Warehouse integrators sell us complete tote systems and fit our machines into them under their own colours. They need a small driverless floor robot with a lifting deck. It drives under a rack's lowest shelf, lifts a tote off, carries it low, and raises it again for a person at a picking station. A stopped robot blocks an aisle, so quick service matters. It is a mid-priced product: cost counts, but not ahead of safety and uptime.

It works indoors on dry sealed concrete at 5 to 40 °C. Floor labels 40 mm square mark the route. The tote's load must stay up if power fails.

The maker is a general machinery builder with machining, sheet metal, welding, finishing and assembly. Regular suppliers cover castings, forgings, mouldings, extrusions, rubber, electronics and drive components.

| Subject | Target or limit |
|---|---|
| Volume | 600 a year |
| Payload | 40 kg in a 600 × 400 × 300 mm Euro tote of about 3 kg |
| Shelf | tote base at 700 mm, on two ledges 330 mm apart; tote up to 10 mm off lengthwise |
| Tote base height | at most 375 mm travelling, at least 720 mm raised |
| Full raise, laden | at most 4 s |
| Speed, laden and lowered | at least 2.5 m/s |
| Size without tote | at most 750 × 520 mm |
| Turning on the spot with tote | within an 850 mm circle |
| Mass without tote | at most 70 kg |
| Floor | friction 0.4 or more, 3 mm steps; ground clearance at least 15 mm |
| Life | 500,000 totes |
| Work between charges | at least 2 h |
| Charging dock | 48 V, 10 A; contacts 64 mm apart, 103 mm above the floor |
| Battery change | with the robot standing on its wheels |
| Safety | ISO 3691-4 |

## Design

## What the shelf and the floor ask

Payload and tote make 43 kg. I allow 7 kg for the deck and the lift's share of its own weight, so the lift works against 50 kg, or 490 N. The robot should come out near 55 kg, so 98 kg rolls.

The deck must pass between ledges 330 mm apart, so deck and lift stay within 300 mm. The body stays below the shelf and may be wider.

A safety scanner with a 4 m field sets the braking. From 3 m/s at 1.5 m/s², the stop takes 3.0 m; 0.2 s of response adds 0.6 m and I keep 0.3 m spare. That is 3.9 m.

## Rising 345 mm out of a low body

| Lift | At the brief's limits | Result |
|---|---|---|
| Telescopic column | About 255 mm is left between floor camera and deck, 225 mm of it after mounting plates. Two moving sections run out 173 mm each and keep 52 mm of overlap | Too little guidance for a 600 mm tote |
| One-tier scissor, 460 mm arms | Must open from 10° to 67°; its feet end 176 mm apart | Narrow stance under the tote |
| One-tier scissor, 600 mm arms | Lowered feet are 591 mm apart in a 750 mm body | 80 mm left at each end for pivot, skin and a scanner 93 mm deep |
| Two-tier scissor, 460 mm arms | Needs 33°; feet still 385 mm apart | Chosen |

The price of two tiers is force: the sliding feet need twice the deck load times the cotangent of the arm angle. At 10° that is 5.6 kN; at 5° it would be 11.2 kN. I start at 10° and work to 40°, which puts the tote's base at 338 to 770 mm.

## Pulling the feet together

A 20 × 5 ball screw pulls a crossbar along two 15 mm profile rails. Screw and foot pivots share one height, 149 mm, so the pull doesn't tip the crossbar. Two struts join the thrust beam to the fixed pivots, so the force closes inside the lift frame and not through the sheet-metal chassis.

| Axis | Needs | Has |
|---|---|---|
| Lift slide | 2 × 490 × cot 10° = 5.6 kN | 6.8 kN rated, 13.6 kN at 20 A |
| Lift brake | 5.6 kN × 5 mm / 2π / 5 = 0.9 N·m | 2.2 N·m |
| Each drive wheel | (98 × 1.5 + 19 N rolling) × 0.085 / 2 = 7.1 N·m | 1.27 × 9 × 0.95 = 10.9 N·m rated, 32 peak |
| Wheel speed | 2.5 m/s | 3050 / 9 rpm on a 170 mm tyre = 3.0 m/s |

A ball screw runs back, so the spring-applied brake holds the load without power. The lowered deck rests on four buffers, which unloads the screw. With the front shell off, a hexagon key in the screw's end winds a dead lift.

The arms are 29 × 7.94 mm plate, the lower ones S690 and the upper ones S355. At 10° the lower arms see 1.5 × 245 N × 0.23 m × cos 10° = 83 N·m at their middle pivot, and about 71 MPa of bending stress just beside its boss, plus 12 MPa of compression. That pivot carries 3 × 245 × cot 10° = 4.2 kN, or 31 MPa on a 15 × 9 mm dry bush.

## Keeping the driven tyres on the floor

Two driven wheels in the middle turn the robot on the spot; a castor in each corner steadies it. Six rigid wheels would leave a driven one hanging over a dip.

Driven wheels on spring arms would need 147 / 0.4 = 368 N on the floor to brake the full load. With 540 N of empty robot, that leaves 170 N for four castors.

Instead, each driven wheel shares a rocker with a front castor. The pivot lies 100 mm from the wheel and 127 mm from the castor, so the wheel takes 56% of the pivot's load, and grip grows with payload. I estimate 45% of the laden weight on the tyres; braking then needs a friction of about 0.35. Each rocker swings 2° either way between buffers: 3.5 mm at the wheel and 4.4 mm at the castor.

The wheel turns on its reducer's own preloaded bearings, rated for 2300 N. A second bearing pair would fight them.

## Holding a tote that may stand 10 mm off

Two rubber mats carry the tote. Flared guides stand 12 mm ahead of its base. Behind, a fixed backstop has ears that hold the lowered tote. Nothing on the deck needs power, so no cable climbs the arms.

## Pieces for 600 robots a year

Only the shells, tyres and lens boot justify moulds.

| Pieces | Material | Process and what it asks |
|---|---|---|
| Base plate, walls, skirts | S235 | Laser, bent or rolled, welded, then zinc-plated; holes that must line up are made after welding |
| Rockers | S235, 9.53 mm | Laser; bored, then reamed from that bore |
| Lower arms | S690 | Laser; pivots reamed in one jig |
| Upper arms, tie bar | S355 | Laser; arm pivots reamed in the same jig |
| Pins and axles | C45 | Turned; through axles ground to pass their bushes |
| Thrust beam, tail block, crossbar, castor beams | 6061-T6 | Milled and bored |
| Beds, struts, motor mount, deck plate, tracks | 6061-T6 | Laser; only working faces and holes machined |
| Hubs, rims | 6061-T6 | Turned, then drilled |
| Tyres | TPU | Moulded into grooves and holes in the rim |
| Shells | PC-ABS, 3.5 mm | Moulded; drafted along the pull, drilled afterwards, painted in the integrator's colour |
| Board lid, fuse cover | 5052-H32 | Laser; lid bent |
| Rollers, guides, charge block | Acetal | Turned or milled |

The main bought parts are three 48 V, 400 W servo motors with brakes, their reducers and drives, screw, rails, bearings, castors, battery, converter, scanners, safety relay, computer and camera.

## Cables, assembly and service

Motor cables have slack at the rockers. The drives' supply and signal cables rise behind the front bed and pass through windows in the motor mount to two boards under a lid. The scanners' safety cables and the stop button's run to the safety relay on the left wall.

1. Weld, drill and plate the chassis.
2. Fit the floor light, lower both rocker drives in, and push their common pin through.
3. Build the whole lift on the bench.
4. Lower it onto the walls' ledges, where two pins locate it.
5. Add relay, computer, wheels, battery and shells.

The battery slides out rearward once the rear shell and a hatch are off. Fuses are reached through the deck's rear window. The camera's pane unscrews from below. With the key at tow and the reset button held, the wheels' brakes open and a stopped robot can be pushed out of the aisle. Service times are still to be measured.

## Check against the brief

| Target | Verdict |
|---|---|
| Payload 40 kg | Met: 5.6 kN needed at the worst angle, 6.8 kN rated, which leaves 1.2 kN for friction in pivots and rails |
| Tote base 375 / 720 mm | Met: 338 / 770 mm |
| Ledges, 10 mm offset | Met: 15 mm free each side; guides 12 mm ahead |
| Raise in 4 s | Met by calculation: 101 mm at 50 mm/s is 2 s, plus ramps |
| Raised for a person at a picking station | Missed: someone leaning on the tote can tip the robot; the station needs fixed ledges, still to be agreed |
| 2.5 m/s | Met: 3.0 m/s |
| 750 × 520 mm | Met: 663 × 462 mm over the bumper |
| 850 mm circle | Met: 740 mm, with the tote 10 mm too far forward |
| 70 kg | Met on estimate: 55 kg; to be weighed |
| 3 mm steps | Met for rocker travel; ride at speed to be tested |
| Floor friction 0.4 | Not shown: braking needs about 0.35, and 0.39 in a bend, if the tyres carry the estimated 45%. Wheel loads to be weighed; if the tyres carry less than about 44%, the limit in curves must come down, and below about 39% the braking and the top speed too |
| 40 mm floor labels | Met by calculation: the camera sees 88 × 127 mm |
| Load held without power | Met: 0.9 N·m needed, 2.2 N·m brake |
| 5 to 40 °C | To be tested |
| Clearance 15 mm | Met: 17.4 mm under the buffers' studs |
| 500,000 totes | Screw met: (15.2 / 2.5 kN)³ is 225 million turns, at 40 laden turns a tote. Bushes, bearings and reducer to be tested |
| 2 h between charges | To be tested: 576 Wh at an assumed 200 W gives 2.9 h |
| Dock, battery change | Met: contacts 2 × 32 = 64 mm apart, 103 mm up, on a 48 V, 10 A input; the battery leaves through the rear hatch with all wheels on the floor |
| ISO 3691-4 | To be assessed and tested |
| Mid price, 600 a year | Not costed; parts and labour must be priced before release |

Weak spots, the first two of them still to be cured:

- With the load at the top, a side push of about 150 N at the tote's rim lifts a wheel (98 × 9.81 × 0.17 / 1.07, with the tipping line 170 mm from the middle). The deck is therefore raised only at 0.3 m/s or less. Someone leaning on the tote can push harder, so at the picking station the robot must set it down on two fixed ledges like the shelf's, but with rims that stop it sliding, before anyone reaches in. The integrator has to provide them. Still to be worked out are the rims' height, within the 770 - 700 = 70 mm that the tote rises above such a ledge, the push that the ledges must bear, what keeps hands away until the tote is down, and whether the integrators agree.
- The chassis stands on two rocker pivots and two rear castors. On a twisted floor a rear castor can lose its load; the driven wheels keep most of theirs. I still have to work out what side push the robot then stands with the load at the top, and from that how flat the station's floor must be.
- If the deck jams near the top, the drive's own 10 A limit still allows about 335 MPa in the lower arms. S355 would yield at only 1.06 times that stress, so they are S690, which yields at 690 / 335 = 2.1 times; the plate costs more. The controller's limit falls with height: it is twice the load's need, 2.3 kN at 40°, and normally keeps these arms to about 113 MPa (335 × 2.3 / 6.8).
- There are no side guides and no tote sensor. Only the mats' grip stops the tote sliding off sideways, and only the driven tyres hold the robot in a bend, as the castors swivel. The computer therefore holds curves to 0.7 m/s². With braking, a stop in a bend comes to √(1.5² + 0.7²) = 1.66 m/s², which asks a grip of 1.66 / 9.81 = 0.17 of the mats and a friction of 0.35 × 1.66 / 1.5 = 0.39 of the floor. At 3 m/s that is a bend of 3² / 0.7 = 12.9 m radius; for a tighter one the robot slows down.

The station's ledges aren't in the model that follows, and they hold up its release. Before that I still have to stall a lift near the top, try the station's ledges laden, and drive bends, and stop in them, with dusty mats.

design.py (build123d, millimetres) builds the pieces and their assembly, and ends with product, the parts list, where each made piece names the folder of its shop programs. Its other words: bodies: what moves as one, the first standing still; joins: how the copies of a body hold; joints: a tree, each at 0 in the pose drawn; stops: copies that meet at the end of a range; loops: pins that close a linkage; couples: gears, screws, belts and cables; rolls: how it runs on the floor; springs: their two ends; cables: drawn only; order: each copy with the way it comes from, and how far; show: about six seconds of the product at work; along: threaded on before the wire is fixed; carries: the load of its use; yearly: how many are made in a year; spec: the ratings, loads, sizes and flows of such a product; drives: what moves each axis; tools: tool points with their payload; unit: two parts of one bought reducer or screw. Part 1 of 5:

FILE: design.py
"""Scissor-lift tote AMR: differential drive on two rockers and four castors, and a two-tier scissor that a ball screw raises.

The front, with the stop button and the scanner, lies at -x; the robot's left is -y.
"""

import math
from functools import cache

from build123d import *


# ---------------------------------------------------------------- stock and threads
LID_T, THIN, SHEET, TRAY_T, FLAT, ARM_T, PLATE, SLAB, PAD_T = 1.52, 2.28, 3.42, 4.76, 6.35, 7.94, 9.53, 12.7, 19.05
PITCH = {3: 0.5, 4: 0.7, 5: 0.8, 6: 1.0, 8: 1.25, 10: 1.5}
CLEAR = {3: 3.4, 4: 4.5, 5: 5.5, 6: 6.6}
CAP_HEAD = {3: 5.5, 4: 7, 5: 8.5, 6: 10, 8: 13}  # ISO 4762
BUTTON_HEAD = {3: (5.7, 1.65), 5: (9.5, 2.75)}  # ISO 7380
SUNK_HEAD = 2.24  # ISO 10642, times the thread
KEY = {2: 2, 3: 2.5, 4: 3, 5: 4, 6: 5, 8: 6}
LEAD_IN, SMALL_LEAD_IN = 0.5, 0.3
RUNNING, SLIP, END_PLAY = 0.04, 0.02, 0.3  # the end play takes up the scatter of rolled plate
CLINCH = {4: (5.4, 7.9, 2), 5: (6.4, 8.7, 2), 6: (8.7, 11, 4)}  # self-clinching nuts: hole in the sheet, body, height
DOWEL, SMALL_DOWEL = (8, 24), (6, 24)
DIAMOND_ROUND, DIAMOND_WIDE, DIAMOND_FLATS = 1.5, 0.8, 30  # a diamond pin's round end and its width over the flats, times its diameter, and their angle
DIAMOND_TIGHT = 0.025  # its round end is ground to s6, for a reamed hole

# ---------------------------------------------------------------- body outline
END_R, HALF_W, CORNER_R, TAPER = 328, 226, 90, 0.7  # the ends lie on the turning circle; the taper is the shells' draft
BLEND = 3  # straight between the two rolled radii of a skirt
FLOOR_Z, SKIRT_TOP = 20, 46
BASE_Z = FLOOR_Z + SHEET
HATCH_ARC, HATCH_END, HATCH_IN, HATCH_GAP, HATCH_SCREW = 95, 26, 1, 0.5, (14, 37)  # the battery's hatch in the rear skirt

# ---------------------------------------------------------------- shells
SHELL_T, SHELL_FOOT, FOOT_DRAFT = 3.5, 46.5, 0.5
PULL_RISE, WINDOW_DRAFT = 3, 2  # each shell's cavity leaves outward and so steeply upward, which gives the level foot and rim a wedge to shut on
SHOULDER_Z, SHOULDER_R, BEVEL, SHOULDER_FALL = 298.5, 14, 34, 0.35  # the fall toward the ends is draft
RIM_IN, RIM_IN_END, END_DROP = 33, 22, 15
SEAM_X, SEAM_GAP, REBATE_W, REBATE_DEEP = 6, 1, 19, 1.8
ARCH_R = 90
RIB_X, RIB_Y, RIB_FOOT, RIB_T = (-222, -280), 205, 150, (1.6, 2.6)  # inside the front corners
WAIST = {-1: (194, 26, 52, 42), 1: (210, 8, 50, 24)}  # height, depth, run-out below and above; front and rear
STOP_AT, STOP_Z, STOP_IN, STOP_HOLE, STOP_SINK, DISH_R, DISH_DEEP = 41, 109, 22, 40, 46, 62, 6
CUP_BORE, CUP_FLOOR, CUP_RIM_IN = 36, 2, 7  # the cup that holds the stop button
PANEL_AT, PANEL_Z, PANEL_IN, PANEL_W, PANEL_H, PANEL_SCREWS = 40, 116, 18, 82, 52, 48
KEY_AT, RESET_AT = (-10, 113), (22, 121)  # across the panel, and height
SCAN_W, SCAN_Z = 160, (167, 208)
REAR_SCAN_W, REAR_SCAN_Z = 180, (135, 164)  # the rear scanner looks out 150 above the floor, at a person lying there, and 82 degrees to each side
CHARGE_W, CHARGE_H, CHARGE_T, CHARGE_X, CHARGE_Z = 92, 24, 20, 305, 103
FOOT_SCREW_X, FOOT_SCREW_Z, RIM_SCREW_X, RIM_SCREW_IN = (105, 193), 54, 100, 26  # the outer tabs end just past where the corners begin; the screws lie in the middle of the tabs
TAB_W, TAB_TOP, TAB_GAP, RELIEF = 18, 62, 0.15, 4
BUMPER_FROM, BUMPER_SCREW_X, SKIRT_HOLE_X, BUMPER_Z, BUMPER_H, BUMPER_T, BUMPER_TAIL = 153, 143, 108, 32, 14, 7, 2

# ---------------------------------------------------------------- chassis
WALL_Y, WALL_KNEE, WALL_TOP, WALL_WINDOW_R, WALL_TENON = 178, 170, 307, 57, (125, 155)
WALL_UP = RIM_SCREW_X + TAB_W / 2
LEDGE_X, LEDGE_OUT, LEDGE_SCREW_Y, LEDGE_SCREWS = (135, 185), 204, 194, 30  # the walls' ledges, on which the lift's beds lie
LEDGE_MID = sum(LEDGE_X) / 2
CLIP_AT, BUMPER_LEAD_X, BUMPER_BOOT = ((25, 252), (90, 198)), 165, 6.5
BOX_SCREWS = [(x, z) for x in (45, 100) for z in (215, 265)]
# A castor stands in each corner: with 40 kg at the top, a wheel lifts under a side push of about 150 N at the tote's rim.
CASTOR_X, CASTOR_H, CASTOR_D, CASTOR_W, CASTOR_TRAIL, CASTOR_WELL, CASTOR_STEM = 227, 75, 50, 40, 17, 98, (10, 14)
PAD_SCREWS = ((156, 138), (156, 166), (190, 140))
BED_UNDER, BED_T = CASTOR_H + PAD_T, 12
BED_Z, REAR_BED_Z, BED_MID = BED_UNDER + BED_T, BED_UNDER + SLAB, BED_UNDER + SLAB / 2
FRONT_BED, BED_Y = (-300, -68), WALL_Y - 2

# ---------------------------------------------------------------- wheels and their drives
AXLE_Z, TYRE_D, TYRE_IN, TYRE_W, WHEEL_TURN = 85, 170, 185, 40, -4
RIM_D, RIM_FACE, RIM_BORE, RIM_WALL, RIM_WEB, RIM_PCD = 155, 130, 125, 5, 8, 113
RIM_GROOVE, RIM_GROOVES_AT, RIM_KEY_D, RIM_KEY_AT, RIM_KEYS = (3, 1.5), (6, 27), 6.5, 17, 12  # they key the tyre on
HUB_D, HUB_PILOT, HUB_FACE_T, HUB_BACK, HUB_BORE = 124, 92, 14, 203, 78
OUTPUT_PILOT, OUTPUT_PCD = 40, 50  # flange of the wheel reducer
REDUCER_D, REDUCER_FLANGE, REDUCER_FLANGE_T, REDUCER_PCD, WHEEL_RATIO = 72, 100, 10, 88, 9
MOTOR_SQ, MOTOR_L, MOTOR_FLANGE_T, MOTOR_PILOT, MOTOR_PCD, MOTOR_SHAFT = 60, 125, 8, 50, 70, (14, 30)  # 60 mm servo flange
MOTOR_NM, MOTOR_PEAK, MOTOR_RPM, MOTOR_AMPS, GEAR_EFFICIENCY = 1.27, 3.8, 3050, 10, 0.95

# ---------------------------------------------------------------- rockers
# The pivots lie nearer to the drive wheels than to the front castors, so the tyres carry 45% of the laden weight, and a stop at 1.5 m/s2 needs a friction of 0.35.
# The brakes alone give 2.7 m/s2. With 40 kg aboard the rear castors stay down to 4.2, and to 2.2 with it at the top, where 0.3 m/s is a tenth of the energy that would tip it.
ROCKER_X, ROCKER_Z, ROCKER_SWING, ROCKER_EYE, ROCKER_TAIL = -100, 72, 2, 52, 85
ROCKER_WASHER, COLLAR, COLLAR_GAP, COLLAR_SCREWS, COLLAR_SEAT = (17, 30, 3), (34, 13), 1.6, 24, 5
BEAM_W, BEAM_EYE, BEAM_HOLE_Z, BEAM_SCREW_X, BEAM_DOWEL_X = 38, 17, 78, (-180, -138), (-194, -124)
SPRING_X, SPRING_TOP, SPRING_D, SPRING_WIRE, SPRING_FREE, SPRING_COILS, TANG = -168, 56, 16, 1.6, 40, 5, 8
BUFFER, BIG_BUFFER = (12, 8, 4, 6), (25, 25, 6, 18)  # diameter, height, thread, stud

# ---------------------------------------------------------------- scissor
HALF, ARM_W, ARM_Y = 230, 29, 145
ANGLE, ANGLE_LOW, ANGLE_TOP, ANGLE_STOP = 36, 10, 40, 41  # it works between low and top; the last degree is overtravel
PIVOT_X, PIVOT_Z = 199, 149
PIN, PIN_SPIGOT, BIG_PIN, BIG_SPIGOT, SPIGOT_L, PIN_NOSE = 12, 8, 15, 12, 7.4, (0.2, 0.8)
BUSH_L, BUSH_WALL, BUSH_FLANGE = 9, 1, 8  # ISO 3547, 12 x 14 x 9 and 15 x 17 x 9; the flange is so much wider than the bore
CAP_D, LOCK_AT, PIN_HEAD_T = 20, 12, 3
LUG_H, BAR_W, BAR_SCREWS = 25, 25, 13
OUTER_IN = ARM_Y - ARM_T
INNER_OUT = OUTER_IN - BUSH_WALL - END_PLAY
INNER_IN = INNER_OUT - ARM_T

# ---------------------------------------------------------------- deck and tote
DECK_X, DECK_Y, DECK_UP, DECK_NOTCH, MAT_T, MAT_X = (-322, 239), 150, 21, (170, 106), 2, (-266, 220)
DECK_WINDOWS, DECK_WINDOW = (-168, 42), (180, 170)
TRACK_Y, TRACK_X, TRACK_DEEP, TRACK_SHALLOW = 124, (-278, -261, -98, -85, 221), 17, 3
SLOT_X, ROLLER_D, SLOT_PLAY, ROLLER_PLAY = (-256, -126), 16, 0.1, 0.1  # the roller plays so much on each side of its flange
TRACK_SCREW_X = (-268, -110, -10, 90, 165)
CLEVIS_L, CLEVIS_T, CLEVIS_SCREWS, CLEVIS_SCREW_Y = 58, 5, 46, 143
GUIDE_W, GUIDE_H, GUIDE_FLARE, GUIDE_PLAY, GUIDE_Y, GUIDE_SCREWS = 40, 12, (4, 7), 12, 124, 22  # the robot stops within 10 mm
TOTE, TOTE_X, TOTE_BASE, TOTE_CELL = (600, 400, 300), -6, (564, 364, 12), (70, 60)
TOTE_RIBS, TOTE_POST, TOTE_BANDS = (81, 174), (259, 215), (16, 38, 270)
BACKSTOP_Y, BACKSTOP_Z, BACKSTOP_X, BACKSTOP_EAR, BACKSTOP_LIP = 100, 335, (180, 215, 224, 282, 288, 319), 359, 16
BACKSTOP_SCREWS = [(x, y) for x in (188, 207) for y in (-86, 86)]

# ---------------------------------------------------------------- lift drive
SCREW_D, SCREW_LEAD, SCREW_JOURNAL, SCREW_END, SCREW_EFFICIENCY, LIFT_RATIO = 20, 5, 15, 12, 0.9, 5
LIFT_AMPS = 20
HAND_KEY = (8, 10)  # hexagon socket in the screw's front end
NUT_FLOAT = 0.6  # the nut finds its place on the screw before its flange is tightened, after bearings and rails
NUT_D, NUT_L, NUT_FLANGE, NUT_FLAT, NUT_FLANGE_T, NUT_PCD, NUT_ANGLES = 36, 51, 58, 44, 10, 47, (0, 45, 135, 180, 225, 315)
THRUST_BEARING, TAIL_BEARING = (15, 35, 11), (15, 32, 9)  # 7202 in a pair, 6002
RAIL_Y, RAIL_MID, RAIL_L, RAIL_PITCH, RAIL_W, RAIL_H, RAIL_SINK = 105, -201, 170, 60, 15, 15, 5.3  # size 15 profile rail
RAIL_SEAT, RAIL_PLAY, CARRIAGE_H, CARRIAGE_HOLES = 1.5, 0.2, 28, 26  # a rail is pushed against its seat's inner flank as it is screwed down; the play lies outside
CROSSBAR_T, CROSSBAR_BOSS, CROSSBAR_END, CROSSBAR_SINK = 40, 28, 15, 9.9
THRUST_T, THRUST_HALF, COVER_HOLES, THRUST_SCREW_Y, THRUST_DOWEL_Y, STOP_BUFFER_Y = 30, 30, (32, 32), 84, 68, 55
BEARING_COVER_W, BEARING_PROUD = 50, 0.5  # the thrust bearings stand out of their bore, so that the cover bears on their outer rings alone
TAIL_T, TAIL_W, TAIL_GAP, TAIL_SCREW_Y, TAIL_DOWEL_Y = 16, 90, 8, 34, 20
FRAME_Z, FRAME_SCREW_Z, FRAME_DOWEL_Z = (124, 168), (132, 160), (146, 118)
STRUT_FEET, STRUT_REAR, STRUT_TOP = (182, 205), 216, 173
REST_X, HORN_W, HORN_FOOT = (-72, 105), 18, 40
COUPLING, LIFT_REDUCER_L, LIFT_PILOT, LIFT_PCD = (35, 48), 62, 40, 52
CABLE_WINDOW = (66, -3, 58, 28)  # y and height about the screw, width, height
LIMIT_Y, LIMIT_L, LIMIT_GAP, LIMIT_ROOF = 78, 40, 1, 12

# ---------------------------------------------------------------- electrics
BATTERY, BATTERY_X, BATTERY_PLAY, BATTERY_FLANGE, BATTERY_SCREW_Y = (256, 180, 66), 167, 1, (16, 4), 77
CLAMP_X, CLAMP_W, CLAMP_LIP, CLAMP_TOE = 85, 60, 28, 20
FOAM, FOAM_FITTED = (56, 22, 5), 3.5
DRIVE, DRIVE_X, DRIVE_Y, DRIVE_HOLES = (116, 70, 30), -120, (-72, 0, 72), (80, 50)
CAMERA, LENS, CAMERA_TOP, CAMERA_HOLES, CAMERA_FOOT = (29, 30), (18, 18), 110, 16, (-51, 20)
CAMERA_WELL, DIFFUSER_T, DIFFUSER_HOLE = (58, 84), 2, (42, 60)  # the camera sees 88 x 127 of the floor
PANE, PANE_T, PANE_PLAY, PANE_SCREWS, GASKET_T, PANE_FRAME, PANE_FRAME_HOLES = (68, 110), 3, 0.5, (36, 96), 0.5, (75, 142), 128
LIGHT_BOARD, LIGHT_HOLE, LIGHT_SCREWS, LIGHT_ROW_Y, LIGHT_PITCH, LIGHT_ROOM = (72, 106), 46, (58, 96), 37, 8, (62, 84)
PLATE_CORNER, WINDOW_CORNER = 3, 6
BOOT_FOOT, BOOT_NECK, BOOT_WALL, BOOT_TIGHT, BOOT_PRESS = (24, 26), 8, 1.5, 1, 0.5
TRAY_X, TRAY_POSTS, POST_H = (30, 215), (40, 172), 20
LID_X, LID_Y, LID_TOP, LID_LIP, LID_SCREW_X, LID_FOOT = (22, 178), 112, 265, 12, (62, 148), 18
FUSE_X, FUSE_Y, FUSE_LAP = (66, 162), (-101, -21), (6, 16)  # the opening over the fuses; its cover laps further on the sides that have a screw
POWER_BOARD, POWER_AT, CONTROL_BOARD, CONTROL_AT = (130, 104), (102, -57), (130, 90), (102, 57)
BOARD_T, BOARD_INSET, BOARD_UP = 1.6, 5, 8
CONTACTOR_AT, CONTACTOR_HOLES = (254, -82), 50
MODULE, MODULE_AT, MODULE_HOLES = (90, 70, 30), (186, 76), 80  # converter on the right, shunt regulator on the left
SCANNER_X, SCANNER_EARS, SCANNER_HOLES, REAR_SCANNER = -297, 7, 64, (303, 137)
STAND_X, STAND_W, STAND_SCREW_Y = (205, 230, 310), (48, 80), 14
LAMP = (8, 70, 10)
CONTACT_Y, CONTACT_D, CONTACT_T, CHARGE_SCREW_Y = 32, 18, 3, 10
CONTACT_SHANK, CONTACT_TIGHT, CONTACT_KNURL, CONTACT_PROUD, CONTACT_STUD, CONTACT_THREAD, LUG_LEAN = 10, 0.08, 12, 0.5, 12, 10, 45
WASHER = (6.4, 12, 1.6)  # ISO 7089 M6


def sin(degrees):
    return math.sin(math.radians(degrees))


def cos(degrees):
    return math.cos(math.radians(degrees))


def tan(degrees):
    return sin(degrees) / cos(degrees)


def slide_at(angle):
    """Where the sliding arm ends stand at that arm angle."""
    return PIVOT_X - 2 * HALF * cos(angle)


# ---------------------------------------------------------------- sizes that follow from those above
RISE = HALF * sin(ANGLE)
SLIDE_X, SLIDE_LOW, SLIDE_TOP, SLIDE_STOP = (slide_at(angle) for angle in (ANGLE, ANGLE_LOW, ANGLE_TOP, ANGLE_STOP))
MIDDLE_X = (SLIDE_X + PIVOT_X) / 2
TOP_Z = PIVOT_Z + 4 * RISE
DECK_TOP = TOP_Z + DECK_UP + FLAT
STRUT_OUT = INNER_IN - BUSH_WALL - END_PLAY
STRUT_IN, STRUT_MID = STRUT_OUT - SLAB, STRUT_OUT - SLAB / 2
REST_Z = PIVOT_Z + 4 * HALF * sin(ANGLE_LOW) - TRACK_SHALLOW - BUFFER[1]
ROCKER_Y = WALL_Y - ROCKER_WASHER[2] - END_PLAY - BUSH_WALL
ROCKER_MID, BEAM_IN = ROCKER_Y - PLATE / 2, ROCKER_Y - PLATE - BEAM_W
CASTOR_Y = BEAM_IN + BEAM_W / 2
RAIL_Z, COVER_Z = BED_Z - RAIL_SEAT, PIVOT_Z + THRUST_HALF
THRUST_X = SLIDE_STOP + CROSSBAR_T / 2 + BIG_BUFFER[1]
BEARING_FACE_X = THRUST_X + THRUST_T + BEARING_PROUD
SHOULDER_X = BEARING_FACE_X - 2 * THRUST_BEARING[2]
TAIL_X = SLIDE_LOW - CROSSBAR_T / 2 - TAIL_GAP
THREAD_L = round(SHOULDER_X - TAIL_X + 1)
JOURNAL_L, SCREW_END_L = 31, 22
COUPLING_X = SHOULDER_X + JOURNAL_L + 2.5
MOUNT_X = COUPLING_X + COUPLING[1] + 4
TRAY_Z = STRUT_TOP + POST_H
TRAY_TOP = TRAY_Z + TRAY_T
TYRE_OUT = TYRE_IN + TYRE_W
DIFFUSER_Z = BASE_Z + PLATE
LIGHT_TOP = DIFFUSER_Z + DIFFUSER_T + PLATE + BOARD_T
LENS_Z = CAMERA_TOP - CAMERA[1] - LENS[1]
NOSE_ANGLE = math.degrees(math.asin((HALF_W * cos(TAPER) - CORNER_R) / math.hypot(END_R - CORNER_R, BLEND)) - math.atan(BLEND / (END_R - CORNER_R))) - TAPER
NOSE_RUN, CORNER_RUN = END_R * math.radians(NOSE_ANGLE), CORNER_R * math.radians(90 - TAPER - NOSE_ANGLE)
CURVED_RUN = NOSE_RUN + BLEND + CORNER_RUN
SIDES = (-1, 1)
UP, DOWN, FORE, AFT = (0, 0, 1), (0, 0, -1), (-1, 0, 0), (1, 0, 0)
ON_BASE = (Align.CENTER, Align.CENTER, Align.MIN)
HANGING = (Align.CENTER, Align.CENTER, Align.MAX)


# ================================================================ sketches and holes
def facing(point, way, x_dir=None):
    """A place at point whose z looks that way."""
    way = Vector(way)
    return Plane(point, x_dir or ((1, 0, 0) if abs(way.X) < 1e-6 else Vector(UP).cross(way)), way).location


def grid(dx, dy, x=0, y=0):
    return [(x + a * dx / 2, y + b * dy / 2) for a in SIDES for b in SIDES]


def corners_of(xs, ys):
    return [(xs[0], ys[0]), (xs[1], ys[0]), (xs[1], ys[1]), (xs[0], ys[1])]


def ring(pcd, angles):
    return [(pcd / 2 * cos(a), pcd / 2 * sin(a)) for a in angles]


def outline(corners):
    """A face through corners (x, y) or (x, y, radius)."""
    face = Face(Wire.make_polygon([c[:2] for c in corners]))
    for x, y, radius in (c for c in corners if len(c) > 2):
        face = face.fillet_2d(radius, [face.vertices().sort_by_distance((x, y, 0))[0]])
    return face if face.normal_at().Z > 0 else -face


def mirrored(half, across_x=True):
    """Corners of a half outline, and those of its mirror image about the x or the y axis."""
    return half + [((c[0], -c[1]) if across_x else (-c[0], c[1])) + tuple(c[2:]) for c in reversed(half)]


def folded(line, t):
    """Section of a sheet whose middle follows the line; the inner bend radius is one thickness."""
    points = [Vector(p) for p in line]
    ways = [(b - a).normalized() for a, b in zip(points, points[1:])]
    sides = {1: [], -1: []}
    for point, before, after in zip(points, ways[:1] + ways, ways + ways[-1:]):
        mitre = Vector(UP).cross(before + after) / (1 + before.dot(after)) * t / 2
        turn = before.cross(after).Z
        for side, corners in sides.items():
            corner = point + mitre * side
            corners.append((corner.X, corner.Y) + ((t if turn * side > 0 else 2 * t,) if abs(turn) > 1e-6 else ()))
    return outline(sides[1] + sides[-1][::-1])


def spun(corners):
    """A solid of revolution about z through corners (radius, z)."""
    return Solid.revolve(Plane.XZ * outline(corners), 360, Axis.Z)


def drill_point(d):
    return d / 2 / tan(59)


def drilled(d, depth, point=False):
    """Holes down from the current places; point: they end in the drill's cone."""
    add(spun([(0, 1), (d / 2, 1), (d / 2, -depth), (0, -depth - point * drill_point(d))]), mode=Mode.SUBTRACT)


def tapped(d, depth):
    """Blind threads; the core hole goes three pitches further."""
    drilled(d, depth)
    drilled(round(d - PITCH[d], 1), depth + 3 * PITCH[d], point=True)


def led_in(d, size=LEAD_IN):
    add(spun([(0, 0), (d / 2 + size, 0), (d / 2, -size), (0, -size)]), mode=Mode.SUBTRACT)


def countersunk(d, depth):
    drilled(CLEAR[d], depth)
    led_in(CLEAR[d], (SUNK_HEAD * d - CLEAR[d]) / 2)


def seat(d, t, lead=LEAD_IN):
    """Reamed or bored holes through a plate that lies about z = 0, led in from both faces."""
    r, z = d / 2, t / 2
    add(spun([(0, z), (r + lead, z), (r, z - lead), (r, lead - z), (r + lead, -z), (0, -z)]), mode=Mode.SUBTRACT)


# ================================================================ the body's outline
def plan(run):
    """The outline, so far along it from the middle of an end: distance from the axle, y, and the angle of its normal."""
    nose = math.degrees(min(abs(run), NOSE_RUN) / END_R)
    blend = min(max(abs(run) - NOSE_RUN, 0), BLEND)
    angle = nose + math.degrees(min(max(abs(run) - NOSE_RUN - BLEND, 0), CORNER_RUN) / CORNER_R)
    side = max(abs(run) - CURVED_RUN, 0)
    along = (END_R - CORNER_R) * cos(nose) - blend * sin(nose) + CORNER_R * cos(angle) - side * sin(angle)
    across = (END_R - CORNER_R) * sin(nose) + blend * cos(nose) + CORNER_R * sin(angle) + side * cos(angle)
    return along, math.copysign(across, run), math.copysign(angle, run)


def run_at(x):
    """How far along the outline the flank lies so far from the axle."""
    return CURVED_RUN + (plan(CURVED_RUN)[0] - x) / cos(TAPER)


def spot(end, run, inset, z):
    along, across, angle = plan(run)
    return Vector(end * (along - inset * cos(angle)), across - inset * sin(angle), z)


def on_outline(end, run, inset, z):
    """A place on the outline whose z looks outward and whose y looks up."""
    way = spot(end, run, 0, 0) - spot(end, run, 1, 0)
    return Plane(spot(end, run, inset, z), Vector(UP).cross(way), way).location


def plan_edges(end, inset, x):
    """Flank, corner, end, corner and flank as lines and arcs, from x on one side round to x on the other."""
    marks = [NOSE_RUN, NOSE_RUN + BLEND, CURVED_RUN, run_at(x)]
    marks = [-m for m in reversed(marks)] + marks
    spans = [[spot(end, run, inset, 0) for run in (a, (a + b) / 2, b)] for a, b in zip(marks, marks[1:])]
    return [Edge.make_three_point_arc(*p) if k % 2 else Edge.make_line(p[0], p[2]) for k, p in enumerate(spans)]


def plan_band(end, outer, inner, x):
    ends = [Edge.make_line(spot(end, s * run_at(x), outer, 0), spot(end, s * run_at(x), inner, 0)) for s in SIDES]
    return Face(Wire(plan_edges(end, outer, x) + plan_edges(end, inner, x) + ends))


def corner_run(angle):
    """How far along the outline its left corner faces at that angle to the robot's length."""
    return -(NOSE_RUN + BLEND + CORNER_R * math.radians(angle - NOSE_ANGLE))


def at_corner(end, angle, inset, z=0):
    return on_outline(end, corner_run(angle), inset, z)


STOP_PLACE, PANEL_PLACE = at_corner(-1, STOP_AT, STOP_IN), at_corner(1, PANEL_AT, PANEL_IN)


def foot_screws(end):
    return [on_outline(end, s * run_at(x), 0, FOOT_SCREW_Z) for s in SIDES for x in FOOT_SCREW_X]


def rim_screws(end):
    y = HALF_W - RIM_SCREW_X * tan(TAPER) - RIM_SCREW_IN
    return [facing((end * RIM_SCREW_X, s * y, SHOULDER_Z - RIM_SCREW_X * tan(SHOULDER_FALL) + RIM_SCREW_IN * tan(BEVEL)), (0, s * sin(BEVEL), cos(BEVEL))) for s in SIDES]


def hatch_end(side, along=0, deep=0, z=0):
    """A place so far along a flat end of the battery's hatch, and so deep under its face."""
    return on_outline(1, side * HATCH_ARC, HATCH_IN + deep, z) * Pos(side * along, 0)


HATCH_SCREWS = [hatch_end(s, HATCH_SCREW[0], 0, HATCH_SCREW[1]) for s in SIDES]


# ================================================================ shells
STATIONS = [run_at(-20) * k / 26 for k in range(-26, 27)]
LEVELS = range(20, 329, 4)


def ease(t):
    t = min(max(t, 0), 1)
    return t * t * (3 - 2 * t)


def endness(run):
    """1 round the ends, where the shoulder drops, and 0 along the flanks."""
    return ease((CURVED_RUN + 10 - abs(run)) / 200)


def relief(end, run, z):
    """How deep the waist and the stop button's dish lie under the outline."""
    level, deep, below, above = WAIST[end]
    waist = deep * ease(1 - (z - level) / above if z > level else 1 - (level - z) / below) * ease((NOSE_RUN + 65 - abs(run)) / 150)
    dish = DISH_DEEP * ease(1.25 * (1 - math.hypot(run - corner_run(STOP_AT), z - STOP_Z) / DISH_R))
    return waist + dish * (end < 0)


def skin_inset(end, run, z, wall):
    """How far the skin, or the face so deep under it, lies inside the outline: flank, rounded shoulder, bevel."""
    radius = SHOULDER_R - wall
    up = z - (SHOULDER_Z - plan(run)[0] * tan(SHOULDER_FALL) - END_DROP * endness(run) - SHOULDER_R * tan((90 - BEVEL) / 2))
    if up > radius * cos(BEVEL):
        return min(SHOULDER_R - radius * sin(BEVEL) + (up - radius * cos(BEVEL)) / tan(BEVEL), CORNER_R - 15)
    if up > 0:
        return SHOULDER_R - math.sqrt(radius**2 - up**2)
    return relief(end, run, z) + wall * math.hypot(1, relief(end, run, z + 0.5) - relief(end, run, z - 0.5))


def level_section(points):
    return Wire([Edge.make_spline(points, parameters=STATIONS), Edge.make_line(points[-1], points[0])])


@cache
def skin(end, wall=0):
    """The solid inside the skin of that end, or inside its wall."""
    return Solid.make_loft([level_section([spot(end, run, skin_inset(end, run, z, wall), z) for run in STATIONS]) for z in LEVELS])


@cache
def hollow(end):
    """The room inside the wall. A rib stands in each front corner, along the mould's pull."""
    if end > 0:
        return skin(end, SHELL_T)
    sections = [Plane.YZ.offset(x) * outline([(RIB_Y - t / 2, RIB_FOOT - t), (RIB_Y + t / 2, RIB_FOOT - t), (RIB_Y + t / 2, LEVELS[-2]), (RIB_Y - t / 2, LEVELS[-2])]).outer_wire()
                for x, t in zip(RIB_X, RIB_T)]
    rib = Solid.make_loft(sections, ruled=True)
    return skin(end, SHELL_T).cut(rib, rib.mirror(Plane.XZ))


@cache
def opening(end):
    """The open top, through which the scissor rises."""
    rim = [spot(end, run, RIM_IN + (RIM_IN_END - RIM_IN) * endness(run), SHOULDER_Z - 28) for run in STATIONS]
    return Solid.extrude(Face(level_section(rim)), (0, 0, 110))


def seam_x(end):
    return SEAM_X + SEAM_GAP * (end > 0)


@cache
def underside(end):
    """The wheel arch, and all that lies under the foot."""
    foot = SHELL_FOOT + END_R * tan(FOOT_DRAFT)
    with BuildPart() as cut:
        with BuildSketch(Plane.XZ):
            add(outline([(-end * 40, 0), (-end * 40, foot), (0, foot), (end * 2 * END_R, foot - 2 * END_R * tan(FOOT_DRAFT)), (end * 2 * END_R, 0)]))
            with Locations((0, AXLE_Z)):
                Circle(ARCH_R)
                Rectangle(2 * ARCH_R, AXLE_Z, align=(Align.CENTER, Align.MAX))
        extrude(amount=END_R, both=True)
    return cut.part


@cache
def rebate():
    """The sunk band along the front shell's seam. Over the shoulder its floor rises with the mould's pull"""
    sections = []
    for x, deep in ((SEAM_X - REBATE_W, REBATE_DEEP - 0.2), (SEAM_X + 4, REBATE_DEEP + 0.2)):
        y, z = HALF_W - deep, SHOULDER_Z - deep * tan((90 - BEVEL) / 2) + (SEAM_X - x) * tan(PULL_RISE)
        top = (y - 60, z + 60 * tan(BEVEL))
        sections.append(Plane.YZ.offset(x) * outline([(y, AXLE_Z), (y, z, SHOULDER_R - deep), top, (y + 20, top[1]), (y + 20, AXLE_Z)]).outer_wire())
    band = Solid.make_loft(sections, ruled=True)
    return [band, band.mirror(Plane.XZ)]


def window(place, width, height, deep, lean=0):
    """A drafted window. Its top, and by lean its edge toward the middle of the end, lean out to lie along the mould's pull."""
    sections = []
    for z in (-deep, deep):
        left, right, bottom, top = (way * (size / 2 + z * tan(WINDOW_DRAFT + more)) for way, size, more in ((-1, width, 0), (1, width, lean), (-1, height, 0), (1, height, PULL_RISE)))
        sections.append(place * Pos(0, 0, z) * outline([(x, y, 4) for x, y in corners_of((left, right), (bottom, top))]).outer_wire())
    return Solid.make_loft(sections, ruled=True)


@cache
def windows(end):
    if end < 0:
        return [window(on_outline(end, 0, 25, sum(SCAN_Z) / 2), SCAN_W, SCAN_Z[1] - SCAN_Z[0], 35)]
    return [window(on_outline(end, 0, SHELL_T, CHARGE_Z), CHARGE_W + 3, CHARGE_H + 3, 12),
            window(on_outline(end, 0, 12, sum(REAR_SCAN_Z) / 2), REAR_SCAN_W, REAR_SCAN_Z[1] - REAR_SCAN_Z[0], 16),
            window(at_corner(end, PANEL_AT, 6, PANEL_Z), PANEL_W, PANEL_H, 14, lean=PANEL_AT)]


@cache
def moulded_shell(end):
    with BuildPart() as shell:
        add(skin(end))
        split(bisect_by=Plane.YZ.offset(seam_x(end)), keep=Keep.TOP if end > 0 else Keep.BOTTOM)
        add([opening(end), underside(end), *windows(end)], mode=Mode.SUBTRACT)
        add(hollow(end), mode=Mode.SUBTRACT)
        if end < 0:
            add(rebate(), mode=Mode.SUBTRACT)
    return shell.part


def make_front_shell():
    with BuildPart() as shell:
        add(moulded_shell(-1))
        with Locations(*foot_screws(-1), *rim_screws(-1)):
            drilled(CLEAR[5], 2 * SHELL_T)
        with Locations(at_corner(-1, STOP_AT, CUP_RIM_IN, STOP_Z)):
            add(spun([(0, 3), (STOP_SINK / 2 + 3, 3), (STOP_HOLE / 2, (STOP_HOLE - STOP_SINK) / 2), (STOP_HOLE / 2, -12), (0, -12)]), mode=Mode.SUBTRACT)
    return shell.part


def make_rear_shell():
    with BuildPart() as shell:
        add(moulded_shell(1))
        with Locations(*foot_screws(1), *rim_screws(1)):
            drilled(CLEAR[5], 2 * SHELL_T)
    return shell.part


def make_stop_cup():
    """Sinks the stop button in the front shell, with which it comes off; its conical rim bears a blow of the palm. The button's seat lies on z = 0."""
    top, body, rim, bore = STOP_IN - CUP_RIM_IN, (STOP_HOLE - 0.1) / 2, STOP_SINK / 2, CUP_BORE / 2
    with BuildPart() as cup:
        add(spun([(22.3 / 2, -CUP_FLOOR), (body - LEAD_IN, -CUP_FLOOR), (body, LEAD_IN - CUP_FLOOR), (body, top - rim + body), (rim, top), (rim, top + 0.5),
                  (bore + 1, top + 0.5), (bore, top - 0.5), (bore, 0), (22.3 / 2, 0)]))  # IEC 60947-5-1 panel hole
    return cup.part


# ================================================================ chassis
def hatch_outline(outer, inner, end):
    """The hatch from above, between two depths under its face: an arc with flat ends so long."""
    edges = [Edge.make_line(hatch_end(s, end, outer).position, hatch_end(s, end, inner).position) for s in SIDES]
    for deep in (outer, inner):
        edges.append(Edge.make_three_point_arc(*[spot(1, k * HATCH_ARC, HATCH_IN + deep, 0) for k in (-1, 0, 1)]))
        edges += [Edge.make_line(hatch_end(s, 0, deep).position, hatch_end(s, end, deep).position) for s in SIDES]
    return Face(Wire(edges))


def make_battery_hatch():
    """The middle of the rear skirt. With it and the rear shell off, the battery slides out while the robot stands on its wheels"""
    with BuildPart() as hatch:
        extrude(Pos(0, 0, FLOOR_Z) * hatch_outline(0, SHEET, HATCH_END), SKIRT_TOP - FLOOR_Z, dir=UP)
        with Locations(*HATCH_SCREWS):
            countersunk(4, SHEET)
    return hatch.part


def make_base_plate():
    """Floor of the chassis, with tabs for the shells and the hatch. What stands on it is screwed from below, so that it comes off with the lift in place"""
    tabs = [(on_outline(end, s * run_at(x), SHELL_T + TAB_GAP, 0), TAB_TOP, FOOT_SCREW_Z, 5) for end in SIDES for s in SIDES for x in FOOT_SCREW_X]
    tabs += [(hatch_end(s, HATCH_SCREW[0], SHEET), SKIRT_TOP, HATCH_SCREW[1], 4) for s in SIDES]
    root = 2 * SHEET + 3
    with BuildPart() as plate:
        with BuildSketch(Plane.XY.offset(FLOOR_Z)):
            flanks = [Edge.make_line(spot(-1, s * run_at(0), THIN, 0), spot(1, s * run_at(0), THIN, 0)) for s in SIDES]
            add(Face(Wire(plan_edges(-1, THIN, 0) + plan_edges(1, THIN, 0) + flanks)))
            add(hatch_outline(-5, SHEET + HATCH_GAP, HATCH_END + HATCH_GAP), mode=Mode.SUBTRACT)
            with Locations(*[(0, s * (TYRE_IN - 1.5 + 40)) for s in SIDES]):
                RectangleRounded(2 * ARCH_R - 2, 80, 4, mode=Mode.SUBTRACT)
            with Locations(*CASTORS):
                Circle(CASTOR_WELL / 2, mode=Mode.SUBTRACT)
            with Locations(*grid(sum(WALL_TENON), 2 * WALL_Y + SHEET)):  # mortises for the walls
                Rectangle(WALL_TENON[1] - WALL_TENON[0] + 0.3, SHEET + 0.3, mode=Mode.SUBTRACT)
            RectangleRounded(*[size + 2 * PANE_PLAY for size in PANE], PLATE_CORNER, mode=Mode.SUBTRACT)
        extrude(amount=SHEET)
        with Locations(*[tab * Pos(0, FLOOR_Z, 0) for tab, *_ in tabs]):
            Box(TAB_W + 2 * RELIEF, 4 * SHEET, 2 * root, mode=Mode.SUBTRACT)
        for tab, top, screw_z, thread in tabs:
            with BuildSketch(Plane(tab * Rot(0, -90, 0))):
                add(folded([(-root - 1, FLOOR_Z + SHEET / 2), (-SHEET / 2, FLOOR_Z + SHEET / 2), (-SHEET / 2, top)], SHEET))
            extrude(amount=TAB_W / 2, both=True)
            with Locations(tab * Pos(0, screw_z, 0)):
                drilled(CLINCH[thread][0], SHEET + 1)
        with Locations(*[(x, y, BASE_Z) for x, y in ROCKER_BUFFERS + SPRING_PLACES + BATTERY_SCREWS]):
            drilled(4, SHEET)
        with Locations(*[facing((x, y, FLOOR_Z), DOWN) for x, y in DRIVE_SCREWS + CAMERA_SCREWS + PANE_FRAME_SCREWS]):
            countersunk(4, SHEET)
    return plate.part


DRIVE_SCREWS = [p for y in DRIVE_Y for p in grid(*DRIVE_HOLES, DRIVE_X, y)[::3]]
CAMERA_SCREWS = [(CAMERA_FOOT[0], s * CAMERA_FOOT[1] / 2) for s in SIDES]
PANE_FRAME_SCREWS = [(0, s * PANE_FRAME_HOLES / 2) for s in SIDES]
BATTERY_SCREWS = [(BATTERY_X + (BATTERY[0] + BATTERY_FLANGE[0]) / 2 + 1, s * BATTERY_SCREW_Y) for s in SIDES]
CASTORS = grid(2 * CASTOR_X, 2 * CASTOR_Y)
ROCKER_BUFFERS, SPRING_PLACES = ([(x, s * ROCKER_MID) for s in SIDES] for x in (ROCKER_TAIL, SPRING_X))
LEDGE_PLACES = {end: grid(LEDGE_SCREWS, 2 * LEDGE_SCREW_Y, end * LEDGE_MID) for end in SIDES}


def make_side_wall():
    """Built as the right wall, in the robot's x and z, with its inner face on y = 0; turned round, it is the left one."""
    screw = rim_screws(1)[1] * Pos(0, 0, -SHELL_T - TAB_GAP)
    y, z = screw.position.Y - WALL_Y - SHEET / 2 * sin(BEVEL), screw.position.Z - SHEET / 2 * cos(BEVEL)
    (inner, outer), root, ledge_y = LEDGE_X, BED_UNDER - 2 * SHEET - 3, LEDGE_SCREW_Y - WALL_Y
    tenon = [(WALL_TENON[0], BASE_Z), (WALL_TENON[0], FLOOR_Z), (WALL_TENON[1], FLOOR_Z), (WALL_TENON[1], BASE_Z)]
    with BuildPart() as wall:
        with BuildSketch(Plane.XZ):
            add(outline(mirrored([*tenon, (outer, BASE_Z), (outer, root), (inner - RELIEF, root), (inner - RELIEF, WALL_KNEE - 50, 8), (WALL_UP, WALL_KNEE, 20),
                                  (WALL_UP, WALL_TOP)], across_x=False)))
            with Locations((0, AXLE_Z)):
                Circle(WALL_WINDOW_R, mode=Mode.SUBTRACT)
                Rectangle(WALL_WINDOW_R, 2 * AXLE_Z, align=(Align.CENTER, Align.MAX), mode=Mode.SUBTRACT)
            with Locations((0, WALL_KNEE + 10)):
                RectangleRounded(100, 40, 15, mode=Mode.SUBTRACT)
            for s, d in ((1, BIG_PIN), (-1, BIG_SPIGOT)):  # the rockers' pin goes through the right wall, and its spigot into the left one
                with Locations((s * ROCKER_X, ROCKER_Z)):
                    Circle(d / 2, mode=Mode.SUBTRACT)
            with Locations(*[(s * x, z) for s in SIDES for x, z in BOX_SCREWS]):
                Circle(CLEAR[4] / 2, mode=Mode.SUBTRACT)
            with Locations(*[(s * x, z) for s in SIDES for x, z in CLIP_AT]):
                Circle(CLINCH[5][0] / 2, mode=Mode.SUBTRACT)
        extrude(amount=-SHEET)
        with Locations(facing((ROCKER_X, SHEET, ROCKER_Z), (0, 1, 0))):
            led_in(BIG_PIN)
        for s in SIDES:
            with BuildSketch(Plane.YZ.offset(s * RIM_SCREW_X)):  # tabs under the shells' rim
                add(folded([(SHEET / 2, WALL_TOP - 1), (SHEET / 2, z + (y - SHEET / 2) * tan(BEVEL)), (y + 10 * cos(BEVEL), z - 10 * sin(BEVEL))], SHEET))
            extrude(amount=TAB_W / 2, both=True)
            with BuildSketch(Plane.YZ.offset(s * LEDGE_MID)):
                add(folded([(SHEET / 2, root - 1), (SHEET / 2, BED_UNDER - SHEET / 2), (LEDGE_OUT - WALL_Y, BED_UNDER - SHEET / 2)], SHEET))
            extrude(amount=(outer - inner) / 2, both=True)
        with Locations(*[Pos(x, -WALL_Y) * screw for x in (0, -2 * RIM_SCREW_X)]):
            drilled(CLINCH[5][0], SHEET + 0.5)
        with Locations(*[(s * LEDGE_MID + k * LEDGE_SCREWS / 2, ledge_y, BED_UNDER) for s in SIDES for k in SIDES]):
            drilled(CLINCH[6][0], SHEET)
        with Locations(*[(s * LEDGE_MID, ledge_y, BED_UNDER) for s in SIDES]):  # for the beds' locating pins
            drilled(SMALL_DOWEL[0] + 0.5, SHEET)
    return wall.part


def make_rear_skirt():
    """From the wheel arch to the battery's hatch; built as the right one."""
    with BuildPart() as skirt:
        extrude(Pos(0, 0, FLOOR_Z) * plan_band(1, 0, THIN, ARCH_R), SKIRT_TOP - FLOOR_Z, dir=UP)
        split(bisect_by=Plane(on_outline(1, HATCH_ARC + HATCH_END + 2 * HATCH_GAP, 0, 0) * Rot(0, 90, 0)))
    return skirt.part


def make_front_skirt():
    with BuildPart() as skirt:
        extrude(Pos(0, 0, FLOOR_Z) * plan_band(-1, 0, THIN, ARCH_R), SKIRT_TOP - FLOOR_Z, dir=UP)
        for x, d in ((BUMPER_SCREW_X, CLINCH[5][0]), (SKIRT_HOLE_X, CLEAR[4]), (BUMPER_LEAD_X, BUMPER_BOOT + 0.5)):
            with Locations(*[on_outline(-1, s * run_at(x), 0, BUMPER_Z) for s in SIDES]):
                drilled(d, THIN + 1)
    return skirt.part


PANEL_HOLES = [(s * PANEL_SCREWS / 2, CASTOR_H + PAD_T / 2) for s in SIDES]


def make_switch_panel():
    """Screwed to the edge of the left castor pad, in the frame of that corner: z looks outward, y up."""
    with BuildPart() as panel:
        with BuildSketch():
            add(outline(mirrored([(PANEL_W / 2 + 5, CASTOR_H, 5), (PANEL_W / 2 + 5, PANEL_Z + PANEL_H / 2 + 6, 5)], across_x=False)))
            with Locations(KEY_AT):
                Circle(22.3 / 2, mode=Mode.SUBTRACT)  # IEC 60947-5-1 panel hole, with its notch
                Rectangle(12.95, 3.2, align=(Align.MAX, Align.CENTER), mode=Mode.SUBTRACT)
            with Locations(RESET_AT):
                Circle(16.2 / 2, mode=Mode.SUBTRACT)
            with Locations(*PANEL_HOLES):
                Circle(CLEAR[5] / 2, mode=Mode.SUBTRACT)
        extrude(amount=-SHEET)
    return panel.part


def make_battery_clamp():
    """Welded to the base plate; the battery's front end slides in under its lip; built as the right one"""
    y, top = BATTERY[1] / 2 + BATTERY_PLAY + THIN / 2, BATTERY[2] + FOAM_FITTED + THIN / 2
    with BuildPart() as clamp:
        with BuildSketch(Plane.YZ):
            add(folded([(y + CLAMP_TOE, THIN / 2), (y, THIN / 2), (y, top), (y - CLAMP_LIP, top)], THIN))
        extrude(amount=CLAMP_W / 2, both=True)
    return clamp.part


def make_camera_bracket():
    """Hangs the floor camera over the middle of the axle"""
    x, top = CAMERA_FOOT[0] + 11, CAMERA_TOP + THIN / 2
    with BuildPart() as bracket:
        with BuildSketch(Plane.XZ):
            add(folded([(CAMERA_FOOT[0] - 7, BASE_Z + THIN / 2), (x, BASE_Z + THIN / 2), (x, top), (CAMERA[0] / 2, top)], THIN))
        extrude(amount=CAMERA_FOOT[1] / 2 + 8, both=True)
        with Locations(*[(x, y, BASE_Z + THIN) for x, y in CAMERA_SCREWS]):
            drilled(CLINCH[4][0], THIN)
        with Locations(*[(0, s * CAMERA_HOLES / 2, CAMERA_TOP + THIN) for s in SIDES]):
            drilled(CLEAR[3], THIN)
    return bracket.part


# Pane, gasket, pane frame, diffuser, light frame, light board and boot shut the room between the floor and the lens against dust and drips.
def light_plate(size, screws, t, window=None):
    with BuildPart() as plate:
        with BuildSketch():
            RectangleRounded(*size, PLATE_CORNER)
            with Locations(*grid(*screws)):
                Circle(CLEAR[3] / 2, mode=Mode.SUBTRACT)
            if window:
                RectangleRounded(*window, WINDOW_CORNER, mode=Mode.SUBTRACT)
        extrude(amount=t)
    return plate.part


def make_camera_pane():
    """Lies flush in the base plate, and unscrews from underneath to be wiped or changed"""
    return light_plate(PANE, PANE_SCREWS, PANE_T)


def make_pane_gasket():
    """The pane squeezes it by a sixth"""
    return light_plate(PANE, PANE_SCREWS, GASKET_T, CAMERA_WELL)


def make_pane_frame():
    """Stands over the opening in the base plate; the pane hangs under it, and the light stands on it"""
    with BuildPart() as frame:
        with BuildSketch():
            RectangleRounded(*PANE_FRAME, 10)
            RectangleRounded(*CAMERA_WELL, WINDOW_CORNER, mode=Mode.SUBTRACT)
        extrude(amount=PLATE)
        for thread, places in ((3, grid(*PANE_SCREWS) + grid(*LIGHT_SCREWS)), (4, PANE_FRAME_SCREWS)):
            with Locations(*[(x, y, PLATE) for x, y in places]):
                drilled(thread, PLATE)
    return frame.part


def make_diffuser():
    """Opal, under the LEDs, so that a glossy label doesn't mirror them"""
    return light_plate(LIGHT_BOARD, LIGHT_SCREWS, DIFFUSER_T, DIFFUSER_HOLE)


def make_light_frame():
    """The wall round the LEDs, between the diffuser and their board"""
    return light_plate(LIGHT_BOARD, LIGHT_SCREWS, PLATE, LIGHT_ROOM)


def make_lens_boot():
    """Its neck is stretched 6% over the lens, whose end lies on z = 0, and its foot presses on the light board"""
    neck, foot = (LENS[0] - BOOT_TIGHT) / 2, LIGHT_TOP - LENS_Z - BOOT_PRESS
    with BuildPart() as boot:
        add(spun([(neck + LEAD_IN, BOOT_NECK), (neck, BOOT_NECK - LEAD_IN), (neck, 0), (BOOT_FOOT[0], foot), (BOOT_FOOT[1], foot),
                  (neck + BOOT_WALL, BOOT_WALL / 2, 2), (neck + BOOT_WALL, BOOT_NECK)]))
    return boot.part


# ================================================================ rockers
REDUCER_SCREWS = ring(REDUCER_PCD, range(0, 360, 60))
TAIL_SWING = (ROCKER_TAIL - ROCKER_X) * tan(ROCKER_SWING) + 0.15


def beam_holes(t):
    """What a rocker and its castor beam have in common, in a plate so thick."""
    with Locations((ROCKER_X, ROCKER_Z)):
        seat(BIG_PIN + 2 * BUSH_WALL, t)
    with Locations(*[(x, BEAM_HOLE_Z) for x in BEAM_DOWEL_X]):
        seat(SMALL_DOWEL[0], t)

def make_rocker():
    """In the robot's x and z; carries a drive at one end and a castor beam at the other. Its tail swings between two buffers."""
    nose, belly, back = BEAM_DOWEL_X[0] - 8, ROCKER_Z - 22, ROCKER_Z + BEAM_EYE
    foot, crown = round(BASE_Z + BUFFER[1] + TAIL_SWING, 1), round(BED_UNDER - BUFFER[1] - TAIL_SWING, 1)
    tang = [(SPRING_X + x, SPRING_TOP - down) for x, down in ((-12, 0), (-4, 0), (-4, TANG), (4, TANG), (4, 0), (12, 0))]
    with BuildPart() as rocker:
        with BuildSketch():
            add(outline([(nose, back, 4), (nose, BEAM_HOLE_Z - 10, 4), *tang, (SPRING_X + 20, belly, 10), (ROCKER_TAIL - 22, belly, 5), (ROCKER_TAIL - 10, foot, 3),
                         (ROCKER_TAIL + 10, foot, 3), (ROCKER_TAIL + 10, crown, 3), (0, crown), (0, back)]))
            with Locations((0, AXLE_Z)):
                Circle(ROCKER_EYE)
        extrude(amount=PLATE / 2, both=True)
        beam_holes(PLATE)
        with Locations((0, AXLE_Z)):
            seat(REDUCER_D + 0.03, PLATE)
        for thread, places in ((5, [(x, AXLE_Z + y) for x, y in REDUCER_SCREWS]), (6, [(x, BEAM_HOLE_Z) for x in BEAM_SCREW_X])):
            with Locations(*[(x, y, PLATE / 2) for x, y in places]):
                drilled(thread, PLATE)
    return rocker.part


def make_castor_beam():
    """In the robot's x and z; dowelled to a rocker's inner face, it carries the front castor and the second bush of the pivot."""
    nose, top, under = -CASTOR_X - 16, ROCKER_Z + BEAM_EYE, BEAM_HOLE_Z - 14
    with BuildPart() as beam:
        with BuildSketch():
            add(outline([(nose + 8, top, 3), (nose, top - 6, 3), (nose, CASTOR_H, 2), (BEAM_DOWEL_X[0] - 10, CASTOR_H, 9), (BEAM_DOWEL_X[0] + 2, under, 6), (ROCKER_X - 24, under, 9),
                         (ROCKER_X - 10, ROCKER_Z - BEAM_EYE, 12), (ROCKER_X + BEAM_EYE, ROCKER_Z - BEAM_EYE, 12), (ROCKER_X + BEAM_EYE, top, 12)]))
        extrude(amount=BEAM_W / 2, both=True)
        beam_holes(BEAM_W)
        with Locations(*[(x, BEAM_HOLE_Z, BEAM_W / 2) for x in BEAM_SCREW_X]):
            drilled(CLEAR[6], BEAM_W)
        with Locations(facing((-CASTOR_X, CASTOR_H, 0), (0, -1, 0))):
            drilled(CASTOR_STEM[0], top - CASTOR_H)
    return beam.part


def make_castor_pad():
    """Under the rear bed; built as the left one, whose slanted edge carries the switch panel."""
    edge = [tuple((PANEL_PLACE * Pos(s * (PANEL_SCREWS / 2 + 8), 0, -SHEET)).position)[:2] + (3,) for s in SIDES]
    front, inner = PAD_SCREWS[0][0] - 10, 10 - PAD_SCREWS[0][1]
    with BuildPart() as pad:
        extrude(outline([(front, inner, 5), (front, -BED_Y, 5), (LEDGE_X[1] + 8, -BED_Y, 5), *edge, (CASTOR_X + 18, inner, 5)]), PAD_T)
        with Locations((CASTOR_X, -CASTOR_Y, PAD_T)):
            drilled(CASTOR_STEM[0], PAD_T)
        with Locations(*[(x, -y, PAD_T) for x, y in PAD_SCREWS]):
            drilled(6, PAD_T)
        with Locations(*[PANEL_PLACE * Pos(x, PAD_T / 2, -SHEET) for x, _ in PANEL_HOLES]):
            tapped(5, 11)
    return pad.part


def make_rocker_spring():
    """Presses the drive wheel down."""
    with BuildPart() as spring:
        Cylinder(SPRING_D / 2, SPRING_TOP - BASE_Z, align=ON_BASE)
        Hole(SPRING_D / 2 - SPRING_WIRE)
    return spring.part


# ================================================================ wheel: z is the distance from the robot's middle
RIM_SCREWS = ring(RIM_PCD, range(0, 360, 60))
HUB_SCREWS, MOTOR_SCREWS = ring(OUTPUT_PCD, (30, 150, 270)), ring(MOTOR_PCD, range(45, 360, 90))
OUTPUT_Y, HUB_FLANGE_Y = TYRE_OUT - HUB_FACE_T, TYRE_OUT - RIM_WEB
MOTOR_Y = ROCKER_Y - PLATE - REDUCER_FLANGE_T
HUB_SINK, RIM_SINK, HUB_RECESS, HUB_RELIEF = 6.5, 3, 3, 36


def make_hub():
    """Piloted on the reducer's output flange, whose own bearings carry the wheel."""
    bore, body, pilot, recess, c = HUB_BORE / 2, HUB_D / 2, (HUB_PILOT - RUNNING) / 2, (OUTPUT_PILOT + 0.03) / 2, LEAD_IN
    with BuildPart() as hub:
        floor = OUTPUT_Y + HUB_RECESS
        add(spun([(0, floor + c), (HUB_RELIEF / 2, floor + c), (HUB_RELIEF / 2, floor), (recess, floor), (recess, OUTPUT_Y + c),
                  (recess + c, OUTPUT_Y), (bore, OUTPUT_Y), (bore, HUB_BACK + c), (bore + c, HUB_BACK), (body - c, HUB_BACK), (body, HUB_BACK + c), (body, HUB_FLANGE_Y - 1),
                  (body - 1, HUB_FLANGE_Y), (pilot, HUB_FLANGE_Y), (pilot, TYRE_OUT - 1), (pilot - 1, TYRE_OUT), (0, TYRE_OUT)]))
        with Locations(*[(x, y, TYRE_OUT) for x, y in HUB_SCREWS]):
            drilled(CLEAR[6], HUB_FACE_T)
            drilled(11, HUB_SINK)
        with Locations(*[(x, y, HUB_FLANGE_Y) for x, y in RIM_SCREWS]):
            drilled(5, HUB_FLANGE_Y - HUB_BACK)
    return hub.part


RIM_STEP = TYRE_OUT - 4
TYRE_SEAT = [(RIM_D / 2, TYRE_IN), *[(RIM_D / 2 - deep * RIM_GROOVE[1], TYRE_IN + at + along * RIM_GROOVE[0])
                                     for at in RIM_GROOVES_AT for deep, along in ((0, 0), (1, 0), (1, 1), (0, 1))],
             (RIM_D / 2, RIM_STEP), (RIM_FACE / 2, RIM_STEP), (RIM_FACE / 2, TYRE_OUT)]
RIM_KEY_PLACES = [facing((x, y, TYRE_IN + RIM_KEY_AT), (x, y, 0)) for x, y in ring(RIM_D, range(0, 360, 360 // RIM_KEYS))]


def make_rim():
    """The tyre is moulded into its two grooves and through its key holes."""
    pilot, barrel, c = HUB_PILOT / 2, RIM_D / 2 - RIM_WALL, LEAD_IN
    with BuildPart() as rim:
        add(spun([(barrel + c, TYRE_IN), *TYRE_SEAT, (pilot + 1, TYRE_OUT),
                  (pilot, TYRE_OUT - 1), (pilot, HUB_FLANGE_Y + c), (pilot + c, HUB_FLANGE_Y), (RIM_BORE / 2, HUB_FLANGE_Y),
                  (RIM_BORE / 2, RIM_STEP - RIM_WALL - 2), (barrel, RIM_STEP - RIM_WALL - 2), (barrel, TYRE_IN + c)]))
        with Locations(*[(x, y, TYRE_OUT) for x, y in RIM_SCREWS]):
            drilled(CLEAR[5], RIM_WEB)
            drilled(10, RIM_SINK)
        with Locations(*[(x, y, TYRE_OUT) for x, y in ring(RIM_PCD, (90, 270))]):  # jacking threads
            drilled(4, RIM_WEB)
        with Locations(*RIM_KEY_PLACES):
            drilled(RIM_KEY_D, RIM_WALL + 1)
    return rim.part


TREAD_DRAFT = 1.5


def make_tyre():
    edge = TYRE_D / 2 - TYRE_W / 2 * tan(TREAD_DRAFT)
    with BuildPart() as tyre:
        add(spun([(edge, TYRE_IN, 4), (TYRE_D / 2, TYRE_IN + TYRE_W / 2), (edge, TYRE_OUT, 4), *TYRE_SEAT[::-1]]))
        with Locations(*RIM_KEY_PLACES):
            rod(RIM_KEY_D, -RIM_WALL - 1, 1)
        rod(RIM_D - 2 * RIM_WALL, TYRE_IN, RIM_STEP, Mode.SUBTRACT)
    return tyre.part


# ================================================================ lift frame
RAIL_SCREWS = [(RAIL_MID + k * RAIL_PITCH, s * RAIL_Y) for s in SIDES for k in (-1, 0, 1)]
# The switches sense the crossbar without touching it. The low limit switch and, across from it, the deck switch tell that the deck is down: one closes there, and the other opens.
# The top limit switch is met only in overtravel, and stops the drive.
LIMIT_PLACES = [(SLIDE_LOW - CROSSBAR_T / 2 + 1, LIMIT_Y), (SLIDE_TOP + CROSSBAR_T / 2 + 2, LIMIT_Y)]
DECK_SWITCH = (LIMIT_PLACES[0][0], -LIMIT_Y)
SWITCH_TOP = RAIL_Z + CARRIAGE_H - LIMIT_GAP
BLOCK_SCREWS, BLOCK_DOWELS = ([(x, s * y) for x, y in ((TAIL_X - TAIL_T / 2, tail), (THRUST_X + THRUST_T / 2, thrust)) for s in SIDES]
                              for tail, thrust in ((TAIL_SCREW_Y, THRUST_SCREW_Y), (TAIL_DOWEL_Y, THRUST_DOWEL_Y)))
STRUT_SCREWS = [(x, s * STRUT_MID) for x in STRUT_FEET for s in SIDES]
PAD_PLACES = [(x, s * y) for s in SIDES for x, y in PAD_SCREWS]
CONTACTOR_SCREWS = [(CONTACTOR_AT[0], CONTACTOR_AT[1] + s * CONTACTOR_HOLES / 2) for s in SIDES]
MODULE_SCREWS = grid(MODULE_HOLES, 2 * MODULE_AT[1], MODULE_AT[0])
STAND_SCREWS = [(STAND_X[0] + 9, s * STAND_SCREW_Y) for s in SIDES]
